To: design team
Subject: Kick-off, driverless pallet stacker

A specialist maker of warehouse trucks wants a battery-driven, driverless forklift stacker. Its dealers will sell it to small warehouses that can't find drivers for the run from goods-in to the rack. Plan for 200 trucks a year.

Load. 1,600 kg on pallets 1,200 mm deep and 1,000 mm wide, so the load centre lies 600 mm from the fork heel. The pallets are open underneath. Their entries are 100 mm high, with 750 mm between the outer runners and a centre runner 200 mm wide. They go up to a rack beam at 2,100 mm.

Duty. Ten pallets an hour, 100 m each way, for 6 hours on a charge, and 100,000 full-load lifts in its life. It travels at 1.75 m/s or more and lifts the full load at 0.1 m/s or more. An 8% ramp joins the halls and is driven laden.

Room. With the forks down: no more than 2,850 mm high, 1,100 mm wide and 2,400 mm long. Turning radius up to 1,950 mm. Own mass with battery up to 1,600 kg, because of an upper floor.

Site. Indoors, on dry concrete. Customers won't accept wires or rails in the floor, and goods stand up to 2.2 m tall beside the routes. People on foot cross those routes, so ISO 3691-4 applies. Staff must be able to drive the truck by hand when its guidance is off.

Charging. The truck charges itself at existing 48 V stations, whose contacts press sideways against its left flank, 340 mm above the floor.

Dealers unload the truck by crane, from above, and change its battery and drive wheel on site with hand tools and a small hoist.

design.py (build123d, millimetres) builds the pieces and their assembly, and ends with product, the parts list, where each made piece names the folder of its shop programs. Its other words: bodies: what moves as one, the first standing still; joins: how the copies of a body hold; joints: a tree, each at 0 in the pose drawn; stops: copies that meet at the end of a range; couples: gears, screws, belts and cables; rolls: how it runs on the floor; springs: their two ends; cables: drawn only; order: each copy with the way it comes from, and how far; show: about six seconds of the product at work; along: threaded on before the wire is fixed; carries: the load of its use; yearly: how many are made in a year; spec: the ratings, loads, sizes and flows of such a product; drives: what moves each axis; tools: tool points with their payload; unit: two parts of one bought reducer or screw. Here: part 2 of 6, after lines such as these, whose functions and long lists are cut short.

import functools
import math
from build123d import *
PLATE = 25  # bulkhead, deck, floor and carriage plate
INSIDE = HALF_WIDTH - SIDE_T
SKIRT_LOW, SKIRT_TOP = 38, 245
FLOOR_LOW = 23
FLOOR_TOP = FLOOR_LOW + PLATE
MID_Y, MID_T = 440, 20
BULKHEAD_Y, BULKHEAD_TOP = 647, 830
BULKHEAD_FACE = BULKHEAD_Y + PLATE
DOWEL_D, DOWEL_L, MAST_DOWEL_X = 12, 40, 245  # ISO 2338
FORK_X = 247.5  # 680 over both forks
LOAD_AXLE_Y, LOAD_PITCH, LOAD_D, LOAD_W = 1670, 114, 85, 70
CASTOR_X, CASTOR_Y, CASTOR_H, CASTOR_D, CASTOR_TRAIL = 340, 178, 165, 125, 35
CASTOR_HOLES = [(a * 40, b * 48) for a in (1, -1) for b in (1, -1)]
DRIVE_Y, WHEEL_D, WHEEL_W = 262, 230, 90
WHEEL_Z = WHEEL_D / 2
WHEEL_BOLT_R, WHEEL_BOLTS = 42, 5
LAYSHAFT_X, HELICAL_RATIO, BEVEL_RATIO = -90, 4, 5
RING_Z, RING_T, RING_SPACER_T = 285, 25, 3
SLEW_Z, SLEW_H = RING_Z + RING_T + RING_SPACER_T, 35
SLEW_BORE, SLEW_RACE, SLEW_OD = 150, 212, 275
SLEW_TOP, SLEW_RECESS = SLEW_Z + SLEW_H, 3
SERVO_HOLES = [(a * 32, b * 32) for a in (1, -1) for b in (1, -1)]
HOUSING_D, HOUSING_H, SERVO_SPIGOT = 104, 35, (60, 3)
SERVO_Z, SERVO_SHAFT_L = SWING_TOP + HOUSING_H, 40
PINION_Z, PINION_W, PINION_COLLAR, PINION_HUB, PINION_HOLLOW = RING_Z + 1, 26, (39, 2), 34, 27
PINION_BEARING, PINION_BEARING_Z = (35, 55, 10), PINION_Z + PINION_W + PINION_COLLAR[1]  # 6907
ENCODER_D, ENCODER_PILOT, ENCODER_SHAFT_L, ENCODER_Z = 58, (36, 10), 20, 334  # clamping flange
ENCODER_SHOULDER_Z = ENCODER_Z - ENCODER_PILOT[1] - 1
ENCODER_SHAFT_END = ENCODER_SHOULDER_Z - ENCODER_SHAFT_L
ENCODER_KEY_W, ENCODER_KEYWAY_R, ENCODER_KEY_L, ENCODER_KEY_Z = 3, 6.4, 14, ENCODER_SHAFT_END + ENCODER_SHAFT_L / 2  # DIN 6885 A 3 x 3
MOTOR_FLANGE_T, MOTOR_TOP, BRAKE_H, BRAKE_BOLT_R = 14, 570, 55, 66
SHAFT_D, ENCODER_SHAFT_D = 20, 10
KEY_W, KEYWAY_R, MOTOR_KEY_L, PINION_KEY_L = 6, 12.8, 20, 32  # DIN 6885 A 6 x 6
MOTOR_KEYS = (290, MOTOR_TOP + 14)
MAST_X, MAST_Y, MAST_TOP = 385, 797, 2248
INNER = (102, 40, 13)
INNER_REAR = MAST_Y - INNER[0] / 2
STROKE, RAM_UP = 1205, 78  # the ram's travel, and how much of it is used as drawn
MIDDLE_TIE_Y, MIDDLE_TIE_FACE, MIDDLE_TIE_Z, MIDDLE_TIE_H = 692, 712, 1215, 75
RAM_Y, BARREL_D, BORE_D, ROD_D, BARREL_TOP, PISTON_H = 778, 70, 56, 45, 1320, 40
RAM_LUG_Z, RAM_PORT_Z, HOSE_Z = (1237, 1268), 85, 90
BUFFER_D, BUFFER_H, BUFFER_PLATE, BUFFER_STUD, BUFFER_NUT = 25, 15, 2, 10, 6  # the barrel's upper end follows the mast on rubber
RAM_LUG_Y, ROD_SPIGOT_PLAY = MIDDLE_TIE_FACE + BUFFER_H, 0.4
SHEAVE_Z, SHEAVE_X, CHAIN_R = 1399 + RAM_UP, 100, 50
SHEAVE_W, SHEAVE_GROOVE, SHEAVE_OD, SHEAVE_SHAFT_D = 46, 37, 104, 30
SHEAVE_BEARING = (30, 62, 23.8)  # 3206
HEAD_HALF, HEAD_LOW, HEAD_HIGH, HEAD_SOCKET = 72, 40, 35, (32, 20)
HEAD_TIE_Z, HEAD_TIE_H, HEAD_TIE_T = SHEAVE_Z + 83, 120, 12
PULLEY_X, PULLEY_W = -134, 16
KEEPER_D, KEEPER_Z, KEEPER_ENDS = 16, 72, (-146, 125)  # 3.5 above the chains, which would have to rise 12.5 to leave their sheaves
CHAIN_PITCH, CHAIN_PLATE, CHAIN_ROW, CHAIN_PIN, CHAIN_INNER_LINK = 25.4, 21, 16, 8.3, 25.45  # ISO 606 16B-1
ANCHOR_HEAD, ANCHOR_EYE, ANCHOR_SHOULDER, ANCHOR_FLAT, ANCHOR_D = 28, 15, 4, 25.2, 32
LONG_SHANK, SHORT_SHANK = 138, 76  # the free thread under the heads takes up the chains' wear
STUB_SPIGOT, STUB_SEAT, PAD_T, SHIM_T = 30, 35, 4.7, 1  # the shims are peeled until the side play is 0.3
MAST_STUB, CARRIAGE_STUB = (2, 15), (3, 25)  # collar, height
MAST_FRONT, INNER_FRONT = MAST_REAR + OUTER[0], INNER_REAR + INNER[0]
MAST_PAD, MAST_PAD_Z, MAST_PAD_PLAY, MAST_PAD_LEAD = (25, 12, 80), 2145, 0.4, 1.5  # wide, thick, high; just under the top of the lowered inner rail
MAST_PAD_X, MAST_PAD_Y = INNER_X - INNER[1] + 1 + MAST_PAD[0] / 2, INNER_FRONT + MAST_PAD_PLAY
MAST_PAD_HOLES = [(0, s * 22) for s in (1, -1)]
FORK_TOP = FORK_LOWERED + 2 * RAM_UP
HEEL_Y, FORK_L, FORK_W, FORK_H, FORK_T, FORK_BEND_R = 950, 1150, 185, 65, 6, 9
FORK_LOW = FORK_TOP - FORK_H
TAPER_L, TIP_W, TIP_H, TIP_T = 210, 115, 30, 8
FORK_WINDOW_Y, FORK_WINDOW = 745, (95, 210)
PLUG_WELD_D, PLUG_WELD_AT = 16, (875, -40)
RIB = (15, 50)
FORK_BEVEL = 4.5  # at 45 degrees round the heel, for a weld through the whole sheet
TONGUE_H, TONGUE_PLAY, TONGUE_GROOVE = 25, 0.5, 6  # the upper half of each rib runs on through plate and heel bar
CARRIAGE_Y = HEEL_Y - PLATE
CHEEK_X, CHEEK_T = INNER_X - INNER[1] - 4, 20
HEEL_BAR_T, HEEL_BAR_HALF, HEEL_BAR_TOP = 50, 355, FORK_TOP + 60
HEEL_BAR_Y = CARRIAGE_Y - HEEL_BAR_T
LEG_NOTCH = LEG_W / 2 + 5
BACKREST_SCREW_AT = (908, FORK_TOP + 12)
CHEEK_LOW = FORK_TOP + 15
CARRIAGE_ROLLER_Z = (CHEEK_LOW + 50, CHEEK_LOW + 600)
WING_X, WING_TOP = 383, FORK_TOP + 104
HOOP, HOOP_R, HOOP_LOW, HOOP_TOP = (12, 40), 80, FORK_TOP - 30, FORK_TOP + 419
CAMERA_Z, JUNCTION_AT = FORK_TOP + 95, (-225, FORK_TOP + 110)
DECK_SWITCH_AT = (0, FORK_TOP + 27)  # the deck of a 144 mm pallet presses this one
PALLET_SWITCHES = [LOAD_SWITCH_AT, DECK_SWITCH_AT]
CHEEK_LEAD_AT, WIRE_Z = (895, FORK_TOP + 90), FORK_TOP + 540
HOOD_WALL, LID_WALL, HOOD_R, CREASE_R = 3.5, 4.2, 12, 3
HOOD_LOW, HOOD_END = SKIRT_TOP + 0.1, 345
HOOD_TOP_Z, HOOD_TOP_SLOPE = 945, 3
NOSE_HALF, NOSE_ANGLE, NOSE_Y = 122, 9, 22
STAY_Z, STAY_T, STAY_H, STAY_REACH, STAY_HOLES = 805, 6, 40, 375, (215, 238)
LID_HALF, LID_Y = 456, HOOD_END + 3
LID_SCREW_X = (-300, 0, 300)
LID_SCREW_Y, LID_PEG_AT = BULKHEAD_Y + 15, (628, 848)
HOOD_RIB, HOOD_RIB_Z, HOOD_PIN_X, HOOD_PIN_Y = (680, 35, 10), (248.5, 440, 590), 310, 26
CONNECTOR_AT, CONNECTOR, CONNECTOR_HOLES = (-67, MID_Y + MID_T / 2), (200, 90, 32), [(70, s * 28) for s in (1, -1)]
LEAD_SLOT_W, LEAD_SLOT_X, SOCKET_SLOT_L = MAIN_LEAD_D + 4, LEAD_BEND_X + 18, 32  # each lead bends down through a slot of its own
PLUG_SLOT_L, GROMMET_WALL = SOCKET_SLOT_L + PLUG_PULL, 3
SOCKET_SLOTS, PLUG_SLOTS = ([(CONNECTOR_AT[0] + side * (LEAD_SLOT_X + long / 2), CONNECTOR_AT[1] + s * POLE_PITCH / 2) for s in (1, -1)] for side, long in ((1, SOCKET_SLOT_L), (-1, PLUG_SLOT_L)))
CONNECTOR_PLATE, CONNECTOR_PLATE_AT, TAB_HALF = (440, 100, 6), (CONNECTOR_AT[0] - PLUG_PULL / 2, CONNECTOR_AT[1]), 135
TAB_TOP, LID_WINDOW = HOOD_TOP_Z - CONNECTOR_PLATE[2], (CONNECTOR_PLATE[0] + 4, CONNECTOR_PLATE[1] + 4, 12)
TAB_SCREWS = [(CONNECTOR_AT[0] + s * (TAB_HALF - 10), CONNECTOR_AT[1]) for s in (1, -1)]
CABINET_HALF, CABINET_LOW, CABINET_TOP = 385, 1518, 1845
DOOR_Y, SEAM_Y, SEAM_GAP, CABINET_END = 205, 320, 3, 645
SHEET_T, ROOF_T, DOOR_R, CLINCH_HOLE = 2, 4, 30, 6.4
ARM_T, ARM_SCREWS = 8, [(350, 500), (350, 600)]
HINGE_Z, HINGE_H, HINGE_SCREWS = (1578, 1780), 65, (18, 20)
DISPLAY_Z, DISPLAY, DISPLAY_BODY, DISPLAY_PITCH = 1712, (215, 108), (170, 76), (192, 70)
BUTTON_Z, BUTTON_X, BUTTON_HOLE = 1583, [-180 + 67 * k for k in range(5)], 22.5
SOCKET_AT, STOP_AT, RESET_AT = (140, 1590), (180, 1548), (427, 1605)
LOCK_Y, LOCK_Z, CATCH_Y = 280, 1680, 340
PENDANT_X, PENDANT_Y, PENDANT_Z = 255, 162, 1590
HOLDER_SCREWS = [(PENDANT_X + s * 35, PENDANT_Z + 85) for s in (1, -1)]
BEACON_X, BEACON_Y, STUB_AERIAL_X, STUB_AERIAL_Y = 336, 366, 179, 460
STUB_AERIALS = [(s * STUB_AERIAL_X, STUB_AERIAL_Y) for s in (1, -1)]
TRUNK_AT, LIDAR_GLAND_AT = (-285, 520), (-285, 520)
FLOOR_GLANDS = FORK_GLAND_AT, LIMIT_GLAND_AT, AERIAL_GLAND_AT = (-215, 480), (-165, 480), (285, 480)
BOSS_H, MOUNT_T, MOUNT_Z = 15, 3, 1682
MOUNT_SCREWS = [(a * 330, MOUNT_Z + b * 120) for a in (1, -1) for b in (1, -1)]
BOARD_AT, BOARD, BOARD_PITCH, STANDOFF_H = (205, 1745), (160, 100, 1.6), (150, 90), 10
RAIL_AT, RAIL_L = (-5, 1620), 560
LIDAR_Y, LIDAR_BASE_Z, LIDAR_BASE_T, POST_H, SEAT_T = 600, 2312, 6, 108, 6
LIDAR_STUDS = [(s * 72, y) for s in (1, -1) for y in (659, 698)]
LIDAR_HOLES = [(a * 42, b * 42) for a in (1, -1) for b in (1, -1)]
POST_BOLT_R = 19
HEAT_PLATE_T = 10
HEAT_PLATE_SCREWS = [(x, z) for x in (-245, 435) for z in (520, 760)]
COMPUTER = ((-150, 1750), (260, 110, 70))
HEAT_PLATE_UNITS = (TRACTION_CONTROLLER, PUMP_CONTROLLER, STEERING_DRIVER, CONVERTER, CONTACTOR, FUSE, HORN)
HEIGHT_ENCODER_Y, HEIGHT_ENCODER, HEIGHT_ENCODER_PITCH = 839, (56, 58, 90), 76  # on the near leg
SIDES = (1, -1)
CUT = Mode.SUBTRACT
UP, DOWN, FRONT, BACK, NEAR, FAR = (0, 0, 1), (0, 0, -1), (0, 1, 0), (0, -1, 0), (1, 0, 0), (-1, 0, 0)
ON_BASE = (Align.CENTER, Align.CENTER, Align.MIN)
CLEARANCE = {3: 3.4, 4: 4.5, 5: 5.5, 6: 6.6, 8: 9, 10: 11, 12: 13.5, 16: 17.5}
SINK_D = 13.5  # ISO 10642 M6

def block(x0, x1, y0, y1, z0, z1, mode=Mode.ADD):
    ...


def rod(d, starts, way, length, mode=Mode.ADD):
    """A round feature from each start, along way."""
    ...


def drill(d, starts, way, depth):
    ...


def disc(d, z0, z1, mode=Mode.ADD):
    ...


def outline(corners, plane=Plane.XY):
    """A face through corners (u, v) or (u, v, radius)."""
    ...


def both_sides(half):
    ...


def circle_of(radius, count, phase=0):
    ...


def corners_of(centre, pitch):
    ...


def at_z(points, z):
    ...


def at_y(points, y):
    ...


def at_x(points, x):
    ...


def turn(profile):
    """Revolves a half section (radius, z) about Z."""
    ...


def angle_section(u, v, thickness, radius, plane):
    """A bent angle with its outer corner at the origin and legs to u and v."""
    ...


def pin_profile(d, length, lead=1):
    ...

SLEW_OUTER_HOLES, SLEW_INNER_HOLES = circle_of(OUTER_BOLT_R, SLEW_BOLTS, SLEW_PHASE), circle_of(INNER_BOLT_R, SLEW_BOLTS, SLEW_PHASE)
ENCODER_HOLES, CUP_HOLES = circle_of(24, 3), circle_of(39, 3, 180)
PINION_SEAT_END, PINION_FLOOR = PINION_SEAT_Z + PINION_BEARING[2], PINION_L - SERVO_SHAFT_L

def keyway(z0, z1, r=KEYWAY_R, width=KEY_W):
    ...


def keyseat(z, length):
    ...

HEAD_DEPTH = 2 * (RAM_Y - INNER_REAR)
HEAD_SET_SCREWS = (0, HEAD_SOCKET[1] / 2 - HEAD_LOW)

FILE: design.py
def make_ram_head():
    with BuildPart() as head:
        block(-HEAD_HALF, HEAD_HALF, -HEAD_DEPTH / 2, HEAD_DEPTH / 2, -HEAD_LOW, HEAD_HIGH)
        drill(SHEAVE_SHAFT_D, [(-HEAD_HALF, 0, 0)], NEAR, 2 * HEAD_HALF)
        drill(HEAD_SOCKET[0], [(0, 0, -HEAD_LOW)], UP, HEAD_SOCKET[1])
        drill(8, [(0, 0, z) for z in HEAD_SET_SCREWS], FRONT, HEAD_DEPTH)
    return head.part


def make_head_hanger():
    top = HEAD_TIE_Z + HEAD_TIE_H - SHEAVE_Z - HEAD_HIGH
    with BuildPart() as hanger:
        extrude(outline([(0, 0), (HEAD_DEPTH - 10, 0), (HEAD_DEPTH - 10, 30), (20, top - 10), (0, top - 10)], Plane.YZ), CHEEK_T / 2, both=True)
        drill(KEEPER_D + 0.2, [(-CHEEK_T / 2, RAM_Y - INNER_REAR, KEEPER_Z - HEAD_HIGH)], NEAR, CHEEK_T)
    return hanger.part


def make_chain_keeper():
    with BuildPart() as keeper:
        disc(KEEPER_D, *KEEPER_ENDS)
    return keeper.part


BEARING_IN = SHEAVE_X - SHEAVE_BEARING[2] / 2
BEARING_OUT = SHEAVE_X + SHEAVE_BEARING[2] / 2
CIRCLIP_T, CIRCLIP_GROOVE, CIRCLIP_ROOT = 1.5, 1.6, 28.6  # DIN 471, 30
CIRCLIPS = [BEARING_OUT, -BEARING_OUT - CIRCLIP_GROOVE, PULLEY_X + PULLEY_W / 2 + 0.2, PULLEY_X - PULLEY_W / 2 - 0.2 - CIRCLIP_GROOVE]
SHAFT_ENDS = (PULLEY_X - 13, SHEAVE_X + 17)
SHAFT_R = SHEAVE_SHAFT_D / 2 - 0.01
SHEAVE_SHAFT = [(0, SHAFT_ENDS[0]), (SHAFT_R - 1, SHAFT_ENDS[0]), (SHAFT_R, SHAFT_ENDS[0] + 1), (SHAFT_R, SHAFT_ENDS[1] - 1), (SHAFT_R - 1, SHAFT_ENDS[1]), (0, SHAFT_ENDS[1])]
TREAD_R = CHAIN_R - CHAIN_PLATE / 2  # the chain runs on the edges of its plates
SHEAVE_SEAT = SHEAVE_BEARING[1] - 0.02  # N7
SHEAVE_BORE = [(27, -SHEAVE_W / 2), (27, -SHEAVE_BEARING[2] / 2), (SHEAVE_SEAT / 2, -SHEAVE_BEARING[2] / 2), (SHEAVE_SEAT / 2, SHEAVE_W / 2 - 1), (SHEAVE_SEAT / 2 + 1, SHEAVE_W / 2)]
SHEAVE_CLIP = (65, 2.15)  # DIN 472, 62: groove
PULLEY_OD, PULLEY_GROOVE, PULLEY_ROOT, PULLEY_BORE = 118, 9, 92, SHEAVE_SHAFT_D + 0.2  # a slack loom cannot pass between the rims and the keeper
SPACER = (SHEAVE_SHAFT_D + 0.2, 40, BEARING_IN - HEAD_HALF)


def make_sheave_shaft():
    with BuildPart() as shaft:
        turn(SHEAVE_SHAFT)
        with Locations(*[(0, 0, z) for z in CIRCLIPS]):
            add(make_ring(CIRCLIP_ROOT, 40, CIRCLIP_GROOVE), mode=CUT)
    return shaft.part


def make_sheave():
    with BuildPart() as sheave:
        turn(SHEAVE_BORE + [(SHEAVE_OD / 2, SHEAVE_W / 2), (SHEAVE_OD / 2, SHEAVE_GROOVE / 2), (TREAD_R, SHEAVE_GROOVE / 2),
                            (TREAD_R, -SHEAVE_GROOVE / 2), (SHEAVE_OD / 2, -SHEAVE_GROOVE / 2), (SHEAVE_OD / 2, -SHEAVE_W / 2)])
        disc(SHEAVE_CLIP[0], SHEAVE_BEARING[2] / 2, SHEAVE_BEARING[2] / 2 + SHEAVE_CLIP[1], CUT)
    return sheave.part


def make_sheave_spacer():
    return make_ring(*SPACER)


def make_cable_pulley():
    with BuildPart() as pulley:
        disc(PULLEY_OD, -PULLEY_W / 2, PULLEY_W / 2)
        disc(PULLEY_BORE, -PULLEY_W / 2, PULLEY_W / 2, CUT)
        with Locations((0, 0, -PULLEY_GROOVE / 2)):
            add(make_ring(PULLEY_ROOT, PULLEY_OD + 2, PULLEY_GROOVE), mode=CUT)
    return pulley.part


def anchor_profile(shank):
    return [(0, -shank), (6.5, -shank), (8, 1.5 - shank), (8, 0), (ANCHOR_D / 2, 0), (ANCHOR_D / 2, ANCHOR_HEAD - 2), (ANCHOR_D / 2 - 2, ANCHOR_HEAD), (0, ANCHOR_HEAD)]


def anchor(shank):
    """M16 stud whose tongue is as wide as an inner link, and fills the chain's connecting link."""
    with BuildPart() as stud:
        turn(anchor_profile(shank))
        for s in SIDES:
            block(s * ANCHOR_FLAT / 2, s * ANCHOR_D, -ANCHOR_D, ANCHOR_D, ANCHOR_SHOULDER, ANCHOR_HEAD, CUT)
        drill(CHAIN_PIN + 0.1, [(-ANCHOR_D, 0, ANCHOR_EYE)], NEAR, 2 * ANCHOR_D)
    return stud.part


def make_mast_anchor():
    return anchor(LONG_SHANK)


def make_carriage_anchor():
    return anchor(SHORT_SHANK)


STUB_R = STUB_SEAT / 2 - 0.01
PAD_D, PAD_SINK, PAD_THREAD = 46, 14.4, 22


def stub_profile(collar, height):
    spigot = STUB_SPIGOT / 2 - 0.1
    return [(0, -INNER[2]), (spigot - 2, -INNER[2]), (spigot, 2 - INNER[2]), (spigot, 0), (24, 0), (24, collar), (STUB_R, collar), (STUB_R, height - 1), (STUB_R - 1, height), (0, height)]


def roller_stub(collar, height):
    with BuildPart() as stub:
        turn(stub_profile(collar, height))
        drill(6, [(0, 0, height)], DOWN, PAD_THREAD)
    return stub.part


def make_roller_stub():
    return roller_stub(*MAST_STUB)


def make_carriage_stub():
    return roller_stub(*CARRIAGE_STUB)


def make_thrust_pad():
    r = CLEARANCE[6] / 2
    with BuildPart() as pad:
        turn([(r, 0), (PAD_D / 2, 0), (PAD_D / 2, PAD_T - 1), (PAD_D / 2 - 1, PAD_T), (PAD_SINK / 2, PAD_T), (r, PAD_T - PAD_SINK / 2 + r)])
    return pad.part


# ================================================================ carriage and forks
CAMERA_SCREWS = [(s * 72, CAMERA_Z) for s in SIDES]
JUNCTION_SCREWS = [(JUNCTION_AT[0] + s * 48, JUNCTION_AT[1]) for s in SIDES]


def fork_notch(x):
    """Corners of the opening over the leg at x. Its arch is flush with the inside of the fork, so that the weld's root can be sealed and ground; the ribs' tongues lie on its ledges."""
    wall, ledge = FORK_W / 2 - FORK_T + TONGUE_PLAY, FORK_LOW + RIB[1] - TONGUE_H
    half = [(LEG_NOTCH, FORK_LOW), (LEG_NOTCH, ledge - TONGUE_GROOVE), (LEG_NOTCH + TONGUE_GROOVE, ledge), (wall, ledge), (wall, FORK_TOP - FORK_T, FORK_BEND_R + TONGUE_PLAY)]
    return [(x + u, *rest) for u, *rest in reversed(both_sides(half))]


def make_carriage_plate():
    top = HOOP_TOP - HOOP[0]
    with BuildPart() as plate:
        extrude(outline(both_sides([*fork_notch(FORK_X), (WING_X, FORK_LOW, 30), (WING_X, WING_TOP), (CHEEK_X, WING_TOP, 12), (CHEEK_X, top - 15), (CHEEK_X - 15, top)]), Plane.XZ), PLATE, dir=FRONT)
        with BuildSketch(Plane.XZ):
            with Locations(*[(s * 140, top - 135) for s in SIDES]):
                RectangleRounded(190, 140, 25)
            with Locations((0, CAMERA_Z)):
                SlotOverall(104, 30)
            for d, places in ((5, CAMERA_SCREWS + JUNCTION_SCREWS), (18, PALLET_SWITCHES)):
                with Locations(*places):
                    Circle(d / 2)
        extrude(amount=-PLATE, mode=CUT)
    return plate.part


def make_heel_bar():
    """Backs the plate behind both forks, arches over the legs, and leads the forks' moment into the cheeks."""
    scoop = 45
    with BuildPart() as bar:
        extrude(outline(both_sides([(scoop, DECK_SWITCH_AT[1] - 19, 25), (scoop, HEEL_BAR_TOP, 6), (HEEL_BAR_HALF, HEEL_BAR_TOP), (HEEL_BAR_HALF, FORK_LOW), *reversed(fork_notch(FORK_X))]), Plane.XZ),
                HEEL_BAR_T, dir=FRONT)
        for s in SIDES:
            drill(10, [(s * HEEL_BAR_HALF, BACKREST_SCREW_AT[0] - HEEL_BAR_Y, BACKREST_SCREW_AT[1])], (-s, 0, 0), 17)  # for a load backrest
    return bar.part


def make_carriage_cheek():
    top = CARRIAGE_ROLLER_Z[1] + 42
    with BuildPart() as cheek:
        extrude(outline([(MAST_Y - 40, CHEEK_LOW), (HEEL_BAR_Y, CHEEK_LOW), (HEEL_BAR_Y, HEEL_BAR_TOP), (CARRIAGE_Y, HEEL_BAR_TOP), (CARRIAGE_Y, HOOP_TOP - 40), (CARRIAGE_Y - 30, HOOP_TOP - 20),
                         (MAST_Y + 40, top, 20), (MAST_Y - 40, top, 20)], Plane.YZ), CHEEK_T / 2, both=True)
        for d, places in ((STUB_SPIGOT, [(MAST_Y, z) for z in CARRIAGE_ROLLER_Z]), (20, [CHEEK_LEAD_AT]), (5, [(HEIGHT_ENCODER_Y, WIRE_Z)])):
            drill(d, at_x(places, -CHEEK_T / 2), NEAR, CHEEK_T)
    return cheek.part


FRONT_CHAIN_Y = RAM_Y + CHAIN_R
CARRIAGE_CLIP_AT = (PULLEY_X - 32, FRONT_CHAIN_Y + 14)


def make_anchor_plate():
    """Its far lug runs on for the loom's clip."""
    rear, (clip_x, clip_y) = FRONT_CHAIN_Y - 20, CARRIAGE_CLIP_AT
    with BuildPart() as plate:
        extrude(outline([(78, RAM_Y + 80, 15), (78, rear, 8), (128, rear, 15), (160, HEEL_BAR_Y), (-160, HEEL_BAR_Y), (-160, clip_y + 10, 4), (clip_x - 10, clip_y + 10, 6), (clip_x - 10, rear, 8),
                         (-78, rear, 8), (-78, RAM_Y + 80, 15)]), PLATE, dir=DOWN)
        drill(CLEARANCE[16], [(s * SHEAVE_X, FRONT_CHAIN_Y, 0) for s in SIDES], DOWN, PLATE)
        drill(6, [(*CARRIAGE_CLIP_AT, 0)], DOWN, PLATE)
    return plate.part


def make_load_guard():
    t = HOOP[0]
    with BuildPart() as hoop:
        half = [(WING_X + t, HOOP_TOP, HOOP_R + t / 2), (WING_X + t, HOOP_LOW), (WING_X, HOOP_LOW), (WING_X, HOOP_TOP - t, HOOP_R - t / 2)]
        extrude(outline(both_sides(half), Plane.XZ), HOOP[1] / 2, both=True)
    return hoop.part


FORK_STRAIGHT = FORK_L - TAPER_L


def make_fork_shell(bevel=True):
    """Pressed channel, top on z = 0; its top runs on over the tapered tip, and its heel is bevelled outside."""
    half, inner, relief = FORK_W / 2, FORK_W / 2 - FORK_T, FORK_W / 2 - FORK_T - FORK_BEND_R - 4
    tip_start = FORK_STRAIGHT + FORK_T
    with BuildPart() as fork:
        extrude(outline(both_sides([(half, 0, FORK_BEND_R + FORK_T), (half, -FORK_H), (inner, -FORK_H), (inner, -FORK_T, FORK_BEND_R)]), Plane.XZ), FORK_STRAIGHT, dir=FRONT)
        if bevel:
            heel = fork.edges().group_by(Axis.Y)[0]
            chamfer([e for e in heel if abs(e.center().X) > half - 1 or e.center().Z > 1 - FORK_T], FORK_BEVEL)
        extrude(outline(both_sides([(relief, FORK_STRAIGHT), (relief, tip_start), (half - 1, tip_start), (TIP_W / 2, FORK_L, 6)])), FORK_T, dir=DOWN)
        with BuildSketch():
            with Locations((0, FORK_WINDOW_Y)):
                RectangleRounded(*FORK_WINDOW, 10)
        extrude(amount=-FORK_T, mode=CUT)
        drill(PLUG_WELD_D, [(-half, *PLUG_WELD_AT)], NEAR, FORK_W)  # the ribs' ends are plug-welded here
    return fork.part


def make_fork_rib():
    """Its shoulder bears on the carriage plate, and its tongue is welded into plate and heel bar: the ribs alone hold the rated load."""
    top, end, tail = RIB[1] / 2, FORK_STRAIGHT - 10, HEEL_BAR_Y - HEEL_Y
    with BuildPart() as rib:
        extrude(outline([(0, -top), (end, -top), (end, top), (tail, top, 3), (tail, top - TONGUE_H, 3), (0, top - TONGUE_H)], Plane.YZ), RIB[0] / 2, both=True)
    return rib.part


TIP_CHEEK_L = TAPER_L - TIP_T + 1


def make_tip_cheek():
    with BuildPart() as cheek:
        extrude(outline([(0, -FORK_T), (TIP_CHEEK_L, -FORK_T), (TIP_CHEEK_L, -TIP_H), (20, -FORK_H), (0, -FORK_H)], Plane.YZ), TIP_T / 2, both=True)
    return cheek.part


TIP_SENSOR_Z = -(TIP_H + FORK_T) / 2


def make_tip_plate():
    with BuildPart() as plate:
        block(-TIP_W / 2, TIP_W / 2, -TIP_T, 0, -TIP_H, -FORK_T)
        drill(12, [(0, 0, TIP_SENSOR_Z)], BACK, TIP_T)
    return plate.part


# ================================================================ hood and lid
def top_z(y):
    return HOOD_TOP_Z - (HOOD_END - y) * math.tan(math.radians(HOOD_TOP_SLOPE))


def nose_x(y):
    return NOSE_HALF + (y - NOSE_Y) * math.tan(math.radians(NOSE_ANGLE))


# the hood's facets on the near side, each by three of its points
HOOD_BROW = (427, 238, top_z(238))
HOOD_REAR = ((366, 4, SKIRT_TOP), (0, 4, SKIRT_TOP), (355, 35, 752))
HOOD_CORNER = ((366, 4, SKIRT_TOP), (355, 35, 752), (457, 76, SKIRT_TOP))
HOOD_SIDE = ((457, 76, SKIRT_TOP), (467, HOOD_END, SKIRT_TOP), (464, HOOD_END, 930))
HOOD_SHOULDER = ((355, 35, 752), (0, 35, 752), (419, 172, 772))
HOOD_SHOULDER_BEVEL = ((355, 35, 752), (419, 172, 772), (456, 115, 703))
HOOD_SLOPE = ((419, 172, 772), (0, 172, 772), HOOD_BROW)
HOOD_SLOPE_BEVEL = ((419, 172, 772), HOOD_BROW, (458, 192, 718))
HOOD_TOP = ((427, 0, top_z(0)), (0, 0, top_z(0)), (427, HOOD_END, HOOD_TOP_Z))
HOOD_TOP_BEVEL = (HOOD_BROW, (431, HOOD_END, HOOD_TOP_Z), (463, HOOD_END, 924))
NOSE_SIDE = ((NOSE_HALF, NOSE_Y, 700), (NOSE_HALF, NOSE_Y, 900), (nose_x(200), 200, 900))
NOSE_FACE = ((100, NOSE_Y, 930), (0, NOSE_Y, 930), (100, 10, 830))
NOSE_CHIN = ((100, 10, 830), (0, 10, 830), (100, 44, 753))


def faceted(facets, bottom, inset):
    """A body bounded by facets and their mirror images, with rounded creases. It runs on past the hood's front and bottom edges."""
    with BuildPart() as body:
        block(-550, 550, -50, HOOD_END + 40, bottom, 1050)
        for points in facets:
            for s in SIDES if all(p[0] for p in points) else (1,):
                a, b, c = (Vector(s * x, y, z) for x, y, z in points)
                normal = (b - a).cross(c - a).normalized()
                normal *= math.copysign(1, normal.dot(a - Vector(0, 330, 760)))
                split(bisect_by=Plane(a - normal * HOOD_R, z_dir=normal), keep=Keep.BOTTOM)
        offset(amount=HOOD_R - inset, kind=Kind.ARC)
    return body.part


def creases(solid):
    """The edges at which two faces meet at an angle."""
    normals = {}
    for face in solid.faces():
        for edge in face.edges().filter_by(lambda e: e.length > 0.001):
            normals.setdefault(edge, []).append(face.normal_at(edge @ 0.5))
    return [edge for edge, both in normals.items() if both[0].get_angle(both[-1]) > 1]


@functools.cache
def hood_body(inset):
    with BuildPart() as body:
        add(faceted((HOOD_REAR, HOOD_CORNER, HOOD_SIDE, HOOD_SHOULDER, HOOD_SHOULDER_BEVEL), SKIRT_TOP - 20, inset))
        add(faceted((HOOD_SIDE, HOOD_SLOPE, HOOD_SLOPE_BEVEL, HOOD_TOP, HOOD_TOP_BEVEL), 660, inset))
        add(faceted((NOSE_SIDE, NOSE_FACE, NOSE_CHIN, HOOD_TOP), 700, inset))
        fillet(creases(body.part), CREASE_R + inset)
    return body.part


NOSE_SCREW_Y = 65
NOSE_SCREWS = [((s * nose_x(NOSE_SCREW_Y), NOSE_SCREW_Y, STAY_Z), (s * math.cos(math.radians(NOSE_ANGLE)), -math.sin(math.radians(NOSE_ANGLE)), 0)) for s in SIDES]


def make_hood():
    with BuildPart() as hood:
        add(hood_body(0))
        add(hood_body(HOOD_WALL), mode=CUT)
        block(-500, 500, -50, HOOD_END, HOOD_LOW, 1000, Mode.INTERSECT)
        for place, out in NOSE_SCREWS:
            drill(8, [Vector(place) + Vector(out) * 2], -Vector(out), 10)
    return hood.part


HOOD_LEAN = math.degrees(math.atan2(HOOD_REAR[2][1] - HOOD_REAR[0][1], HOOD_REAR[2][2] - SKIRT_TOP))


def hood_inside_y(z):
    return HOOD_REAR[0][1] + (z - SKIRT_TOP) * math.tan(math.radians(HOOD_LEAN)) + HOOD_WALL / math.cos(math.radians(HOOD_LEAN))


def make_hood_rib():
    """Cemented square to the rear wall. The lowest one drops over two pins in the deck."""
    long, wide, thick = HOOD_RIB
    with BuildPart() as rib:
        extrude(outline(both_sides([(long / 2, 0), (long / 2, wide, 15)])), thick, dir=UP)
        drill(DOWEL_D + 2, [(s * HOOD_PIN_X, 18, 0) for s in SIDES], UP, thick)
    return rib.part


STAY_HEEL = nose_x(MID_Y) - HOOD_WALL / math.cos(math.radians(NOSE_ANGLE))


def make_hood_stay():
    """Lies along the inside of the nose's cheek."""
    slope, across = math.tan(math.radians(NOSE_ANGLE)), STAY_T / math.cos(math.radians(NOSE_ANGLE))
    (x, y, _), out = NOSE_SCREWS[0]
    tip = Vector(STAY_HEEL - (STAY_REACH + 18) * slope, -STAY_REACH - 18)
    back = tip - Vector(out) * STAY_T
    with BuildPart() as stay:
        extrude(outline([(STAY_HOLES[1] + 14, 0), (STAY_HOLES[1] + 14, -STAY_T), (STAY_HEEL - STAY_T * slope, -STAY_T, STAY_T), (tip.X, tip.Y), (back.X, back.Y), (STAY_HEEL - across, 0, 2 * STAY_T)]), STAY_H / 2, both=True)
        drill(CLEARANCE[6], [(x, 0, 0) for x in STAY_HOLES], BACK, STAY_T)
        drill(6, [(x, y - MID_Y, 0)], -Vector(out), 12)
    return stay.part


@functools.cache
def lid_body(inset):
    """A dome on its flange; both run on past the lid's edges."""
    flange = BULKHEAD_TOP + LID_WALL - inset
    with BuildPart() as body:
        with BuildSketch(Plane.YZ):
            add(outline([(LID_Y - 40, BULKHEAD_TOP - 20), (652, BULKHEAD_TOP - 20), (644, 893, 25), (530, HOOD_TOP_Z, 250), (LID_Y - 40, HOOD_TOP_Z)]))
            if inset:
                offset(amount=-inset)
        extrude(amount=500, both=True)
        for s in SIDES:
            split(bisect_by=Plane((s * (LID_HALF - inset), 0, BULKHEAD_TOP), z_dir=(s, 0, 0.05)), keep=Keep.BOTTOM)
        fillet([e for e in body.edges() if abs(e.center().X) > 400 and e.center().Y > LID_Y and e.center().Z > BULKHEAD_TOP - 10], 20 - inset)
        block(-530, 530, LID_Y - 78, 750, BULKHEAD_TOP - 30, flange)
        fillet([e for e in body.edges().filter_by_position(Axis.Z, flange - 0.01, flange + 0.01) if abs(e.center().X) < 500 and LID_Y < e.center().Y < 700], CREASE_R + inset)
    return body.part


LID_SCREWS = [(x, LID_SCREW_Y) for x in LID_SCREW_X]
LID_FLANGE = (INSIDE - 2, BULKHEAD_FACE + 2)
CONNECTOR_SCREWS = [(CONNECTOR_AT[0] + x, CONNECTOR_AT[1] + y) for x, y in CONNECTOR_HOLES]


def make_lid():
    """Lifts off over the battery connector and its leads."""
    with BuildPart() as lid:
        add(lid_body(0))
        add(lid_body(LID_WALL), mode=CUT)
        block(-LID_FLANGE[0], LID_FLANGE[0], LID_Y, LID_FLANGE[1], BULKHEAD_TOP, 1000, Mode.INTERSECT)
        with BuildSketch(Plane.XY.offset(HOOD_TOP_Z)):
            with Locations(CONNECTOR_PLATE_AT):
                RectangleRounded(*LID_WINDOW)
        extrude(amount=-20, mode=CUT)
        drill(7, at_z(LID_SCREWS, BULKHEAD_TOP), UP, 20)
        for s in SIDES:
            drill(8, [(s * INSIDE, *LID_PEG_AT)], (-s, 0, 0), 22)
    return lid.part


def make_connector_plate():
    """Lies in the lid's window, on the middle bulkhead; the plug slides over its sunk screw."""
    long, wide, thick = CONNECTOR_PLATE
    with BuildPart() as plate:
        with BuildSketch():
            with Locations(CONNECTOR_PLATE_AT):
                RectangleRounded(long, wide, 10)
            for slots, length in ((SOCKET_SLOTS, SOCKET_SLOT_L), (PLUG_SLOTS, PLUG_SLOT_L)):
                with Locations(*slots):
                    SlotOverall(length + 2 * GROMMET_WALL, LEAD_SLOT_W + 2 * GROMMET_WALL, mode=CUT)
        extrude(amount=thick)
        drill(7, at_z(CONNECTOR_SCREWS, 0), UP, thick)
        with Locations(*at_z(TAB_SCREWS, thick)):
            CounterSinkHole(CLEARANCE[6] / 2, SINK_D / 2, counter_sink_angle=90)
    return plate.part


def make_blanking_plate():
    with BuildPart() as plate:
        with BuildSketch():
            RectangleRounded(170, 72, 12)
        extrude(amount=3)
    return plate.part


# ================================================================ cabinet
BODY_Y, DOOR_END = SEAM_Y + SEAM_GAP / 2, SEAM_Y - SEAM_GAP / 2
CABINET_SCREWS = [(s * x, y) for s in SIDES for x, y in ARM_SCREWS]
hinge_holes = lambda s: [(SEAM_Y + s * HINGE_SCREWS[0], z + b * HINGE_SCREWS[1]) for z in HINGE_Z for b in SIDES]


def make_cabinet_wall():
    x, y = CABINET_HALF - SHEET_T, CABINET_END - SHEET_T
    with BuildPart() as wall:
        extrude(outline(both_sides([(CABINET_HALF, CABINET_END, 2 * SHEET_T), (CABINET_HALF, BODY_Y), (x, BODY_Y), (x, y, SHEET_T)]), Plane.XY.offset(CABINET_LOW + ROOF_T)), CABINET_TOP - CABINET_LOW - 2 * ROOF_T, dir=UP)
        drill(CLINCH_HOLE, at_x(hinge_holes(1), x), NEAR, SHEET_T)
        drill(BUTTON_HOLE, [(x, *RESET_AT)], NEAR, SHEET_T)
        drill(CLINCH_HOLE, [(-x, CATCH_Y, LOCK_Z)], FAR, SHEET_T)
    return wall.part


def cabinet_deck(holes):
    with BuildPart() as plate:
        extrude(outline(both_sides([(CABINET_HALF, BODY_Y), (CABINET_HALF, CABINET_END, 2 * SHEET_T)])), ROOF_T, dir=UP)
        for d, places in [(CLEARANCE[8], CABINET_SCREWS), *holes]:
            drill(d, at_z(places, 0), UP, ROOF_T)
    return plate.part

def make_cabinet_roof():
    return cabinet_deck([(16.5, [(s * BEACON_X, BEACON_Y) for s in SIDES] + [LIDAR_GLAND_AT]), (10.5, STUB_AERIALS)])


def make_cabinet_floor():
    return cabinet_deck([(40.5, [TRUNK_AT]), (16.5, FLOOR_GLANDS)])


DISPLAY_SCREWS = corners_of((0, DISPLAY_Z), DISPLAY_PITCH)


def make_door():
    x, y = CABINET_HALF - SHEET_T, DOOR_Y + SHEET_T
    with BuildPart() as door:
        extrude(outline(both_sides([(CABINET_HALF, DOOR_Y, DOOR_R), (CABINET_HALF, DOOR_END), (x, DOOR_END), (x, y, DOOR_R - SHEET_T)]), Plane.XY.offset(CABINET_LOW)), CABINET_TOP - CABINET_LOW, dir=UP)
        with BuildSketch(Plane.XZ.offset(-y)):
            with Locations((0, DISPLAY_Z)):
                RectangleRounded(DISPLAY_BODY[0] + 2, DISPLAY_BODY[1] + 2, 2)
            for d, places in ((BUTTON_HOLE, [(b, BUTTON_Z) for b in BUTTON_X] + [SOCKET_AT, STOP_AT]), (CLEARANCE[4], DISPLAY_SCREWS), (CLINCH_HOLE, HOLDER_SCREWS)):
                with Locations(*places):
                    Circle(d / 2)
        extrude(amount=SHEET_T, mode=CUT)
        drill(CLINCH_HOLE, at_x(hinge_holes(-1), x), NEAR, SHEET_T)
        drill(BUTTON_HOLE, [(-x, LOCK_Y, LOCK_Z)], FAR, SHEET_T)
    return door.part


def make_door_cap():
    x = CABINET_HALF - SHEET_T
    with BuildPart() as cap:
        extrude(outline(both_sides([(x, DOOR_Y + SHEET_T, DOOR_R - SHEET_T), (x, DOOR_END)])), SHEET_T, dir=UP)
    return cap.part


def make_pendant_holder():
    with BuildPart() as holder:
        extrude(angle_section(-88, 110, SHEET_T, SHEET_T, Plane.YZ), 61, both=True)
        with BuildSketch():
            with Locations((0, PENDANT_Y - DOOR_Y)):
                RectangleRounded(64, 58, 15)
                Rectangle(24, 60, align=(Align.CENTER, Align.MAX))  # the cord leaves by this slot
        extrude(amount=SHEET_T, mode=CUT)
        drill(CLEARANCE[5], [(x - PENDANT_X, 0, z - PENDANT_Z + SHEET_T) for x, z in HOLDER_SCREWS], BACK, SHEET_T)
    return holder.part


def unit_holes(unit):
    (x, z), (wide, high, _) = unit
    return corners_of((x, z), (wide - 16, high - 16)) if high > 75 else [(x + s * (wide / 2 - 8), z) for s in SIDES]


RAIL_SCREWS = [(RAIL_AT[0] + s * (RAIL_L / 2 - 10), RAIL_AT[1]) for s in SIDES]
PLATE_NUT_HOLES = unit_holes(COMPUTER) + RAIL_SCREWS
BOARD_HOLES = [(a * BOARD_PITCH[0] / 2, b * BOARD_PITCH[1] / 2) for a in (1, 0, -1) for b in SIDES]
BOARD_SCREWS = [(BOARD_AT[0] + x, BOARD_AT[1] + y) for x, y in BOARD_HOLES]
BOARD_PLUGS = {"CAN": (-60, 33), "far beacon": (-24, 33), "horn": (18, 33), "near beacon": (60, 33), "supply": (-60, -33), "display": (-30, -33), "buttons": (10, -33), "pallet": (35, -33), "limit": (58, -33)}


def make_mounting_plate():
    with BuildPart() as plate:
        with BuildSketch(Plane.XZ):
            with Locations((0, MOUNT_Z)):
                RectangleRounded(700, 280, 6)
            for d, places in ((CLEARANCE[6], MOUNT_SCREWS), (CLINCH_HOLE, PLATE_NUT_HOLES), (3, BOARD_SCREWS)):
                with Locations(*places):
                    Circle(d / 2, mode=CUT)
        extrude(amount=-MOUNT_T)
    return plate.part


def make_heat_plate():
    with BuildPart() as plate:
        extrude(outline([(x, z, 8) for x, z in ((-262, 503), (452, 503), (452, 777), (-262, 777))], Plane.XZ), HEAT_PLATE_T, dir=FRONT)
        drill(CLEARANCE[8], at_y(HEAT_PLATE_SCREWS, 0), FRONT, HEAT_PLATE_T)
        drill(5, at_y([p for unit in HEAT_PLATE_UNITS for p in unit_holes(unit)], 0), FRONT, HEAT_PLATE_T)
    return plate.part


def make_io_board():
    """Switches beacons and horn, and reads three buttons, both pallet switches and the height limit."""
    with BuildPart() as board:
        Box(*BOARD, align=ON_BASE)
        drill(3.2, at_z(BOARD_HOLES, 0), UP, BOARD[2])
    return board.part


# ================================================================ lidar mount
POST_HOLES = circle_of(POST_BOLT_R, 3, 90)
LIDAR_POST = [(27.5, 0), (27.5, POST_H - 26), (35, POST_H - 6), (35, POST_H)]
POST_THREAD = 16


def make_lidar_base():
    with BuildPart() as base:
        extrude(outline(both_sides([(55, LIDAR_Y - 62, 8), (86, LIDAR_Y + 40, 8), (86, MIDDLE_TIE_FACE, 8)])), LIDAR_BASE_T, dir=UP)
        drill(CLEARANCE[8], at_z(LIDAR_STUDS, 0), UP, LIDAR_BASE_T)
        drill(CLEARANCE[6], [(x, LIDAR_Y + y, 0) for x, y in POST_HOLES], UP, LIDAR_BASE_T)
    return base.part


def make_lidar_post():
    with BuildPart() as post:
        turn([(0, 0), *LIDAR_POST, (0, POST_H)])
        drill(6, at_z(POST_HOLES, 0), UP, POST_THREAD)
        drill(6, at_z(POST_HOLES, POST_H), DOWN, POST_THREAD)
    return post.part


def make_lidar_seat():
    with BuildPart() as seat:
        with BuildSketch():
            RectangleRounded(118, 118, 6)
        extrude(amount=SEAT_T)
        drill(CLEARANCE[5], at_z(LIDAR_HOLES, 0), UP, SEAT_T)
        with Locations(*at_z(POST_HOLES, SEAT_T)):
            CounterSinkHole(CLEARANCE[6] / 2, SINK_D / 2, counter_sink_angle=90)
    return seat.part


# ================================================================ bought: fasteners and bearings
SOCKET_HEAD = {3: 5.5, 4: 7, 5: 8.5, 6: 10, 8: 13, 10: 16, 12: 18}
BUTTON_HEAD = {4: 7.6, 5: 9.5, 6: 10.5, 8: 14, 10: 17.5}
ACROSS_FLATS = {5: 8, 8: 13, 12: 18, 16: 24, 20: 30}


def hexagon(across, z0, z1, mode=Mode.ADD):
    with BuildSketch(Plane.XY.offset(z0)) as face:
        RegularPolygon(across / 2, 6, major_radius=False)
    extrude(face.sketch, z1 - z0, mode=mode)


@functools.cache
def make_screw(standard, d, length):
    r = d / 2
    tip = [(0, -length), (r - 0.4, -length), (r, 0.4 - length)]
    with BuildPart() as screw:
        if standard == "ISO4762":
            turn(tip + [(r, 0), (SOCKET_HEAD[d] / 2, 0), (SOCKET_HEAD[d] / 2, 0.9 * d), (0.45 * SOCKET_HEAD[d], d), (0, d)])
            hexagon(0.8 * d, 0.45 * d, d, CUT)
        elif standard == "ISO7380":
            head = BUTTON_HEAD[d] / 2
            turn(tip + [(r, 0), (head, 0), (head, 0.1 * d), (0.8 * head, 0.35 * d), (0.45 * head, 0.55 * d), (0, 0.55 * d)])
            hexagon(0.6 * d, 0.2 * d, d, CUT)
        elif standard == "ISO10642":
            turn(tip + [(r, -0.62 * d), (1.12 * d, 0), (0, 0)])
            hexagon(0.65 * d, -0.44 * d, 0, CUT)
        elif standard == "ISO4017":
            turn(tip + [(r, 0), (0, 0)])
            hexagon(ACROSS_FLATS[d], 0, 0.625 * d)
        else:
            turn(tip + [(r, 0), (0, 0)])
            if standard == "ISO4026":
                hexagon(0.5 * d, -0.55 * d, 0, CUT)
    return screw.part


@functools.cache
def make_nut(d, height, collar=0):
    with BuildPart() as nut:
        hexagon(ACROSS_FLATS[d], 0, height)
        if collar:
            disc(0.9 * ACROSS_FLATS[d], height, height + collar)
        disc(d, 0, height + collar, CUT)
    return nut.part


@functools.cache
def make_ring(bore, outside, width):
    with BuildPart() as ring:
        with BuildSketch():
            Circle(outside / 2)
            Circle(bore / 2, mode=CUT)
        extrude(amount=width)
    return ring.part


def make_flanged_bush(bore, outside, flange, length, flange_t):
    """The flange stands on z = 0; the bush is 0.04 larger than its seat."""
    r = (outside + 0.04) / 2
    with BuildPart() as bush:
        turn([(bore / 2, flange_t), (flange / 2, flange_t), (flange / 2, 0), (r, 0), (r, flange_t - length), (bore / 2, flange_t - length)])
    return bush.part


def make_circlip(bore, outside, thickness):
    with BuildPart() as clip:
        add(make_ring(bore, outside, thickness))
        block(0, outside, -2.5, 2.5, 0, thickness, CUT)
    return clip.part


def make_key(length, width=KEY_W, floor=SHAFT_D / 2 - 3.5):
    """Lies in its seat on the +X side of a shaft along Z."""
    with BuildPart() as key:
        with BuildSketch(Plane.YZ.offset(floor)):
            SlotOverall(length, width, rotation=90)
        extrude(amount=width)
    return key.part


def make_encoder_key():
    return make_key(ENCODER_KEY_L, ENCODER_KEY_W, ENCODER_SHAFT_D / 2 - 1.8)


def make_mast_pad_shim():
    """Peeled until the pad stands its play off the rail."""
    wide, thick, high = MAST_PAD
    with BuildPart() as shim:
        block(-wide / 2, wide / 2, thick, MAST_FRONT - MAST_PAD_Y, -high / 2, high / 2)
        drill(7, at_y(MAST_PAD_HOLES, thick), FRONT, thick)
    return shim.part


def make_dowel():
    with BuildPart() as dowel:
        turn([(r, z + DOWEL_L / 2) for r, z in pin_profile(DOWEL_D + 0.02, DOWEL_L, 1.2)])  # m6
    return dowel.part


def make_guide_roller(d, width):
    with BuildPart() as roller:
        turn([(26.05, 0), (d / 2 - 1, 0), (d / 2, 1), (d / 2, width - 1), (d / 2 - 1, width), (26.05, width)])
    return roller.part


def make_tread(bore, outside, width, radius):
    with BuildPart() as tread:
        turn([(bore / 2, -width / 2), (outside / 2, -width / 2, radius), (outside / 2, width / 2, radius), (bore / 2, width / 2)])
    return tread.part


def make_load_wheel_core():
    with BuildPart() as core:
        disc(62, -LOAD_W / 2, LOAD_W / 2)
        disc(41, -LOAD_W / 2, LOAD_W / 2, CUT)
        for s in SIDES:
            drill(46.985, [(0, 0, s * LOAD_W / 2)], (0, 0, -s), 14)  # 6204, M7 seat
    return core.part


def make_castor_plate():
    with BuildPart() as plate:
        with BuildSketch(Plane.XY.offset(CASTOR_H - 12)):
            RectangleRounded(106, 124, 10)
        extrude(amount=12)
        disc(84, CASTOR_H - 20, CASTOR_H - 12)
        disc(30, CASTOR_H - 33, CASTOR_H - 20)  # kingpin
        disc(44, CASTOR_H - 36, CASTOR_H - 33)
        drill(10, at_z(CASTOR_HOLES, CASTOR_H), DOWN, 12)
    return plate.part


def make_castor_fork():
    top, axle = CASTOR_H - 20.1, CASTOR_D / 2
    with BuildPart() as fork:
        extrude(outline([(-40, top - 6), (44, top - 6), (CASTOR_TRAIL + 24, axle - 20, 15), (CASTOR_TRAIL - 14, axle - 20, 12), (-40, top - 25)], Plane.YZ), 38, both=True)
        block(-30, 30, -60, 80, 0, top - 12.8, CUT)
        disc(90, top - 8, top)
        disc(30.1, top - 13, top, CUT)
        rod(20, [(-42, CASTOR_TRAIL, axle)], NEAR, 84)
    return fork.part


def make_castor_hub():
    with BuildPart() as hub:
        half = [(10.03, 29.8), (28, 29.8), (28, 6), (47, 6), (47, 25), (52.5, 25)]
        turn(half + [(r, -z) for r, z in reversed(half)])
    return hub.part


# ================================================================ bought: drive unit, built about the steering axis
WHEEL_BOLT_PLACES = [(y, WHEEL_Z + z) for y, z in circle_of(WHEEL_BOLT_R, WHEEL_BOLTS, 90)]
HUB_FACE, WHEEL_WEB = -10, 15
BRAKE_HOLES = circle_of(BRAKE_BOLT_R, 3, 0)
MOTOR_ENCODER_HOLES = circle_of(40, 2, 90)
BRAKE_TOP = MOTOR_TOP + BRAKE_H
ENCODER_COLLAR_Z = BRAKE_TOP + 44


def make_gearbox_case():
    with BuildPart() as case:
        disc(216, 238, RING_Z)
        disc(SLEW_BORE - 0.05, RING_Z, SLEW_Z + 14)
        rod(160, [(LAYSHAFT_X, 0, 238)], UP, RING_Z - 238 - 2)
        extrude(outline([(-42, 170), (42, 170), (58, 240), (-58, 240)], Plane.YZ.offset(-132)), 78, dir=NEAR)
        rod(168, [(-138, 0, WHEEL_Z)], NEAR, 86)
        rod(92, [(-52, 0, WHEEL_Z)], NEAR, 24)  # taper rollers and lip seal
        rod(12, [(-138, 0, WHEEL_Z - 55)], FAR, 5)  # oil plug
        drill(148, [(LAYSHAFT_X, 0, 244)], UP, 21)
        drill(36.1, [(0, 0, 245.9)], UP, 76.2)
        drill(26, [(0, 0, 320)], UP, 10)
        drill(30.1, [(LAYSHAFT_X, 0, 170)], UP, 100.1)
        drill(40.1, [(LAYSHAFT_X, 0, 232.9)], UP, 5.2)
        drill(148, [(-112, 0, WHEEL_Z)], NEAR, 53)
        drill(40.1, [(-130, 0, WHEEL_Z)], NEAR, 110)
        drill(10, at_z(SLEW_INNER_HOLES, RING_Z), DOWN, 18)
    return case.part


def make_gearbox_input():
    with BuildPart() as shaft:
        disc(36, 246, 322)
        disc(SHAFT_D, 268, 322, CUT)
        keyway(268, 322)
    return shaft.part


def make_gearbox_layshaft():
    """Helical wheel above, spiral bevel pinion below."""
    with BuildPart() as shaft:
        turn([(0, 160), (12, 160), (14, 188), (15, 188), (15, 233), (20, 233), (20, 238), (15, 238), (15, 246), (71.7, 246), (71.7, 263), (15, 263), (15, 270), (0, 270)])
    return shaft.part


def make_gearbox_output():
    """Crown wheel, wheel shaft and hub flange."""
    with BuildPart() as shaft:
        rod(40, [(-129.9, 0, WHEEL_Z)], NEAR, 129.9 + HUB_FACE)
        rod(140, [(-75.6, 0, WHEEL_Z)], NEAR, 14)
        rod(56, [(-62, 0, WHEEL_Z)], NEAR, 2.9)
        rod(110, [(HUB_FACE, 0, WHEEL_Z)], FAR, 17)
        rod(55.95, [(HUB_FACE, 0, WHEEL_Z)], NEAR, 12)
        drill(12, at_x(WHEEL_BOLT_PLACES, HUB_FACE), FAR, 17)
    return shaft.part


def make_drive_wheel_centre():
    with BuildPart() as centre:
        turn([(28, HUB_FACE), (73, HUB_FACE, 6), (75, -WHEEL_W / 2), (85, -WHEEL_W / 2), (85, WHEEL_W / 2), (75, WHEEL_W / 2), (73, HUB_FACE + WHEEL_WEB, 6), (28, HUB_FACE + WHEEL_WEB)])
        drill(CLEARANCE[12], at_z(circle_of(WHEEL_BOLT_R, WHEEL_BOLTS, 90), HUB_FACE), UP, WHEEL_WEB)
    return centre.part


def make_slewing_ring(outer):
    r, c, rim = SLEW_RACE / 2, SLEW_H / 2, SLEW_OD / 2 - 0.025
    with BuildPart() as ring:
        if outer:
            turn([(r + 0.05, 0), (rim - 1, 0), (rim, 1), (rim, SLEW_H - 1), (rim - 1, SLEW_H), (r + 0.05, SLEW_H), (r + 0.05, c + 8), (r + 8.05, c), (r + 0.05, c - 8)])
            drill(10, at_z(SLEW_OUTER_HOLES, 0), UP, SLEW_H)
        else:
            turn([(SLEW_BORE / 2 + 1, 0), (r, 0), (r, c - 8), (r + 8, c), (r, c + 8), (r, SLEW_H), (SLEW_BORE / 2 + 1, SLEW_H), (SLEW_BORE / 2, SLEW_H - 1), (SLEW_BORE / 2, 1)])
            drill(CLEARANCE[10], at_z(SLEW_INNER_HOLES, 0), UP, SLEW_H)
    return ring.part


PINION_RACE, PINION_BALL_D = 45, 5.5


def make_pinion_bearing(outer):
    bore, outside, width = PINION_BEARING
    with BuildPart() as ring:
        add(make_ring(PINION_RACE, outside, width) if outer else make_ring(bore, PINION_RACE - 0.1, width))
        with Locations((0, 0, width / 2)):
            Torus(PINION_RACE / 2, PINION_BALL_D / 2 + 0.05 * outer, mode=CUT if outer else Mode.ADD)
    return ring.part


MOTOR_BOX_Z = 505


def make_traction_stator():
    with BuildPart() as motor:
        disc(SLEW_BORE - 0.05, SLEW_TOP - 8, SLEW_TOP)
        disc(206, SLEW_TOP, SLEW_TOP + MOTOR_FLANGE_T)
        disc(150, SLEW_TOP, MOTOR_TOP)
        with Locations((0, 0, SLEW_TOP + 45)):
            with PolarLocations(76, 24):
                Box(10, 5, 150, align=ON_BASE)  # cooling ribs
        block(-25, 25, -112, -70, MOTOR_BOX_Z - 40, MOTOR_BOX_Z + 40)  # terminal box
        rod(28, [(0, -96, MOTOR_BOX_Z + 40)], UP, 18)
        disc(86, SLEW_TOP + 29.9, MOTOR_TOP - 29.9, CUT)
        disc(SHAFT_D + 0.1, SLEW_TOP - 8, MOTOR_TOP, CUT)
        drill(CLEARANCE[10], at_z(SLEW_INNER_HOLES, SLEW_TOP), UP, MOTOR_FLANGE_T)
        drill(8, at_z(BRAKE_HOLES, MOTOR_TOP), DOWN, 20)
    return motor.part


def make_traction_rotor():
    with BuildPart() as rotor:
        disc(SHAFT_D, 272, MOTOR_TOP + 30)
        disc(84.5, SLEW_TOP + 30, MOTOR_TOP - 30)
        disc(10, MOTOR_TOP, ENCODER_COLLAR_Z + 5)
        for z in MOTOR_KEYS:
            keyseat(z, MOTOR_KEY_L)
    return rotor.part


def make_brake_housing():
    with BuildPart() as brake:
        disc(148, MOTOR_TOP, BRAKE_TOP)
        disc(118, MOTOR_TOP + 5.9, MOTOR_TOP + 18.1, CUT)
        disc(42, MOTOR_TOP, BRAKE_TOP, CUT)
        block(-84, -70, -10, 10, BRAKE_TOP - 24, BRAKE_TOP - 4)  # coil plug
        drill(CLEARANCE[8], at_z(BRAKE_HOLES, MOTOR_TOP), UP, BRAKE_H)
        drill(5, at_z(MOTOR_ENCODER_HOLES, BRAKE_TOP), DOWN, 12)
    return brake.part


def make_brake_disc():
    with BuildPart() as rotor:
        disc(116, MOTOR_TOP + 6, MOTOR_TOP + 18)
        disc(40, MOTOR_TOP + 2, MOTOR_TOP + 27)
        disc(SHAFT_D, MOTOR_TOP, BRAKE_TOP, CUT)
        keyway(MOTOR_TOP, BRAKE_TOP)
    return rotor.part


def make_motor_encoder():
    with BuildPart() as encoder:
        disc(96, BRAKE_TOP, BRAKE_TOP + 4)
        disc(58, BRAKE_TOP, BRAKE_TOP + 38)
        rod(14, [(0, 21, BRAKE_TOP + 38)], UP, 14)  # M12 socket
        disc(20.1, BRAKE_TOP, BRAKE_TOP + 38, CUT)
        disc(40.1, BRAKE_TOP + 13.9, BRAKE_TOP + 16.1, CUT)
        drill(CLEARANCE[5], at_z(MOTOR_ENCODER_HOLES, BRAKE_TOP), UP, 4)
    return encoder.part


def make_motor_encoder_hub():
    with BuildPart() as hub:
        disc(20, BRAKE_TOP + 1, ENCODER_COLLAR_Z + 5)
        disc(40, BRAKE_TOP + 14, BRAKE_TOP + 16)
        disc(10, BRAKE_TOP, ENCODER_COLLAR_Z + 5, CUT)
        drill(4, [(0, 0, ENCODER_COLLAR_Z)], NEAR, 10)
    return hub.part


SERVO_FLANGE_T, SERVO_H = 10, 215
SERVO_SHAFT_END, END_WASHER_T = PINION_Z + PINION_FLOOR, 3
PINION_KEY_Z = SERVO_SHAFT_END + SERVO_SHAFT_L / 2


def make_steering_servo():
    with BuildPart() as servo:
        disc(SERVO_SPIGOT[0] - 0.05, -SERVO_SPIGOT[1], 0)
        with BuildSketch():
            RectangleRounded(80, 80, 5)
        extrude(amount=SERVO_FLANGE_T)
        disc(76, 0, 95)  # planetary reducer
        with BuildSketch(Plane.XY.offset(95)):
            RectangleRounded(60, 60, 12)
        extrude(amount=SERVO_H - 95)
        rod(20, [(0, 0, SERVO_H)], UP, 16)  # plug
        disc(25.1, -SERVO_SPIGOT[1], 20, CUT)
        disc(50.1, 19.9, 32.1, CUT)
        drill(CLEARANCE[6], at_z(SERVO_HOLES, 0), UP, SERVO_FLANGE_T)
    return servo.part


def make_steering_output():
    with BuildPart() as shaft:
        disc(SHAFT_D, SERVO_SHAFT_END, SERVO_Z)
        disc(25, SERVO_SHAFT_END + SERVO_SHAFT_L, SERVO_Z + 20)
        disc(50, SERVO_Z + 20, SERVO_Z + 32)
        keyseat(PINION_KEY_Z, PINION_KEY_L)
        drill(6, [(0, 0, SERVO_SHAFT_END)], UP, 16)  # DIN 332 centre
    return shaft.part


ENCODER_H = 48


def make_angle_encoder():
    with BuildPart() as encoder:
        disc(ENCODER_PILOT[0] - 0.05, -ENCODER_PILOT[1], 0)
        disc(ENCODER_D, 0, ENCODER_H)
        rod(14, [(0, 0, ENCODER_H)], UP, 14)  # M12 socket
        disc(10.1, -ENCODER_PILOT[1], 15, CUT)
        disc(30.1, 14.9, 18.1, CUT)
        drill(4, at_z(ENCODER_HOLES, 0), UP, 8)
    return encoder.part


def make_angle_encoder_shaft():
    key = make_encoder_key()
    with BuildPart() as shaft:
        disc(ENCODER_SHAFT_D, ENCODER_SHAFT_END, ENCODER_Z + 15)
        disc(14, ENCODER_SHOULDER_Z, ENCODER_SHOULDER_Z + 0.9)
        disc(30, ENCODER_Z + 15, ENCODER_Z + 18)
        with Locations((0, 0, ENCODER_KEY_Z)):
            add(key, mode=CUT)
        drill(4, [(0, 0, ENCODER_SHAFT_END)], UP, 11)  # DIN 332 centre
    return shaft.part


def make_barrel_sensor(d, length, head, proud):
    """Threaded barrel that stands proud of z = 0 with its head."""
    with BuildPart() as sensor:
        disc(d, -length, 0)
        disc(head, 0, proud)
    return sensor.part


# ================================================================ bought: hydraulics and chains
BORE_TOP = BARREL_TOP - 25
BORE_LOW = BORE_TOP - STROKE - PISTON_H
HEAD_UNDERSIDE = SHEAVE_Z - HEAD_LOW


def make_cylinder_barrel():
    with BuildPart() as barrel:
        turn([(0, FLOOR_LOW + 2), (24, FLOOR_LOW + 2), (25, FLOOR_LOW + 3), (25, FLOOR_TOP), (BARREL_D / 2, FLOOR_TOP), (BARREL_D / 2, BORE_TOP - 4), (38, BORE_TOP - 4), (38, BARREL_TOP - 3), (35, BARREL_TOP),
              (ROD_D / 2 + 0.05, BARREL_TOP), (ROD_D / 2 + 0.05, BORE_TOP), (BORE_D / 2, BORE_TOP), (BORE_D / 2, BORE_LOW), (0, BORE_LOW)])
        block(-20, 20, RAM_LUG_Y - RAM_Y, -BORE_D / 2 - 2, RAM_LUG_Z[0] - 14, RAM_LUG_Z[1] + 14)
        drill(6, [(0, RAM_LUG_Y - RAM_Y, z) for z in RAM_LUG_Z], FRONT, BUFFER_STUD + 3)
        rod(26, [(0, -BORE_D / 2 - 2, RAM_PORT_Z)], BACK, 22)  # G3/8 port with hose-burst valve
    return barrel.part


def make_cylinder_rod():
    with BuildPart() as ram:
        disc(BORE_D - 0.1, BORE_LOW + RAM_UP, BORE_LOW + RAM_UP + PISTON_H)
        disc(ROD_D, BORE_LOW + RAM_UP, HEAD_UNDERSIDE)
        disc(HEAD_SOCKET[0] - ROD_SPIGOT_PLAY, HEAD_UNDERSIDE, HEAD_UNDERSIDE + HEAD_SOCKET[1] - 2)
        chamfer(ram.edges().sort_by(Axis.Z)[-1], 2)
    return ram.part


def make_buffer_nut_plate():
    with BuildPart() as plate:
        disc(BUFFER_D, 0, BUFFER_PLATE)
        disc(9.4, 0, BUFFER_NUT + 1)
        disc(6, 0, BUFFER_NUT, CUT)
    return plate.part


def make_buffer_rubber():
    with BuildPart() as rubber:
        disc(BUFFER_D, BUFFER_PLATE, BUFFER_H - BUFFER_PLATE)
        disc(9.4, 0, BUFFER_NUT + 1, CUT)
    return rubber.part


def make_buffer_stud_plate():
    with BuildPart() as plate:
        disc(BUFFER_D, BUFFER_H - BUFFER_PLATE, BUFFER_H)
        disc(6, BUFFER_H, BUFFER_H + BUFFER_STUD)
    return plate.part
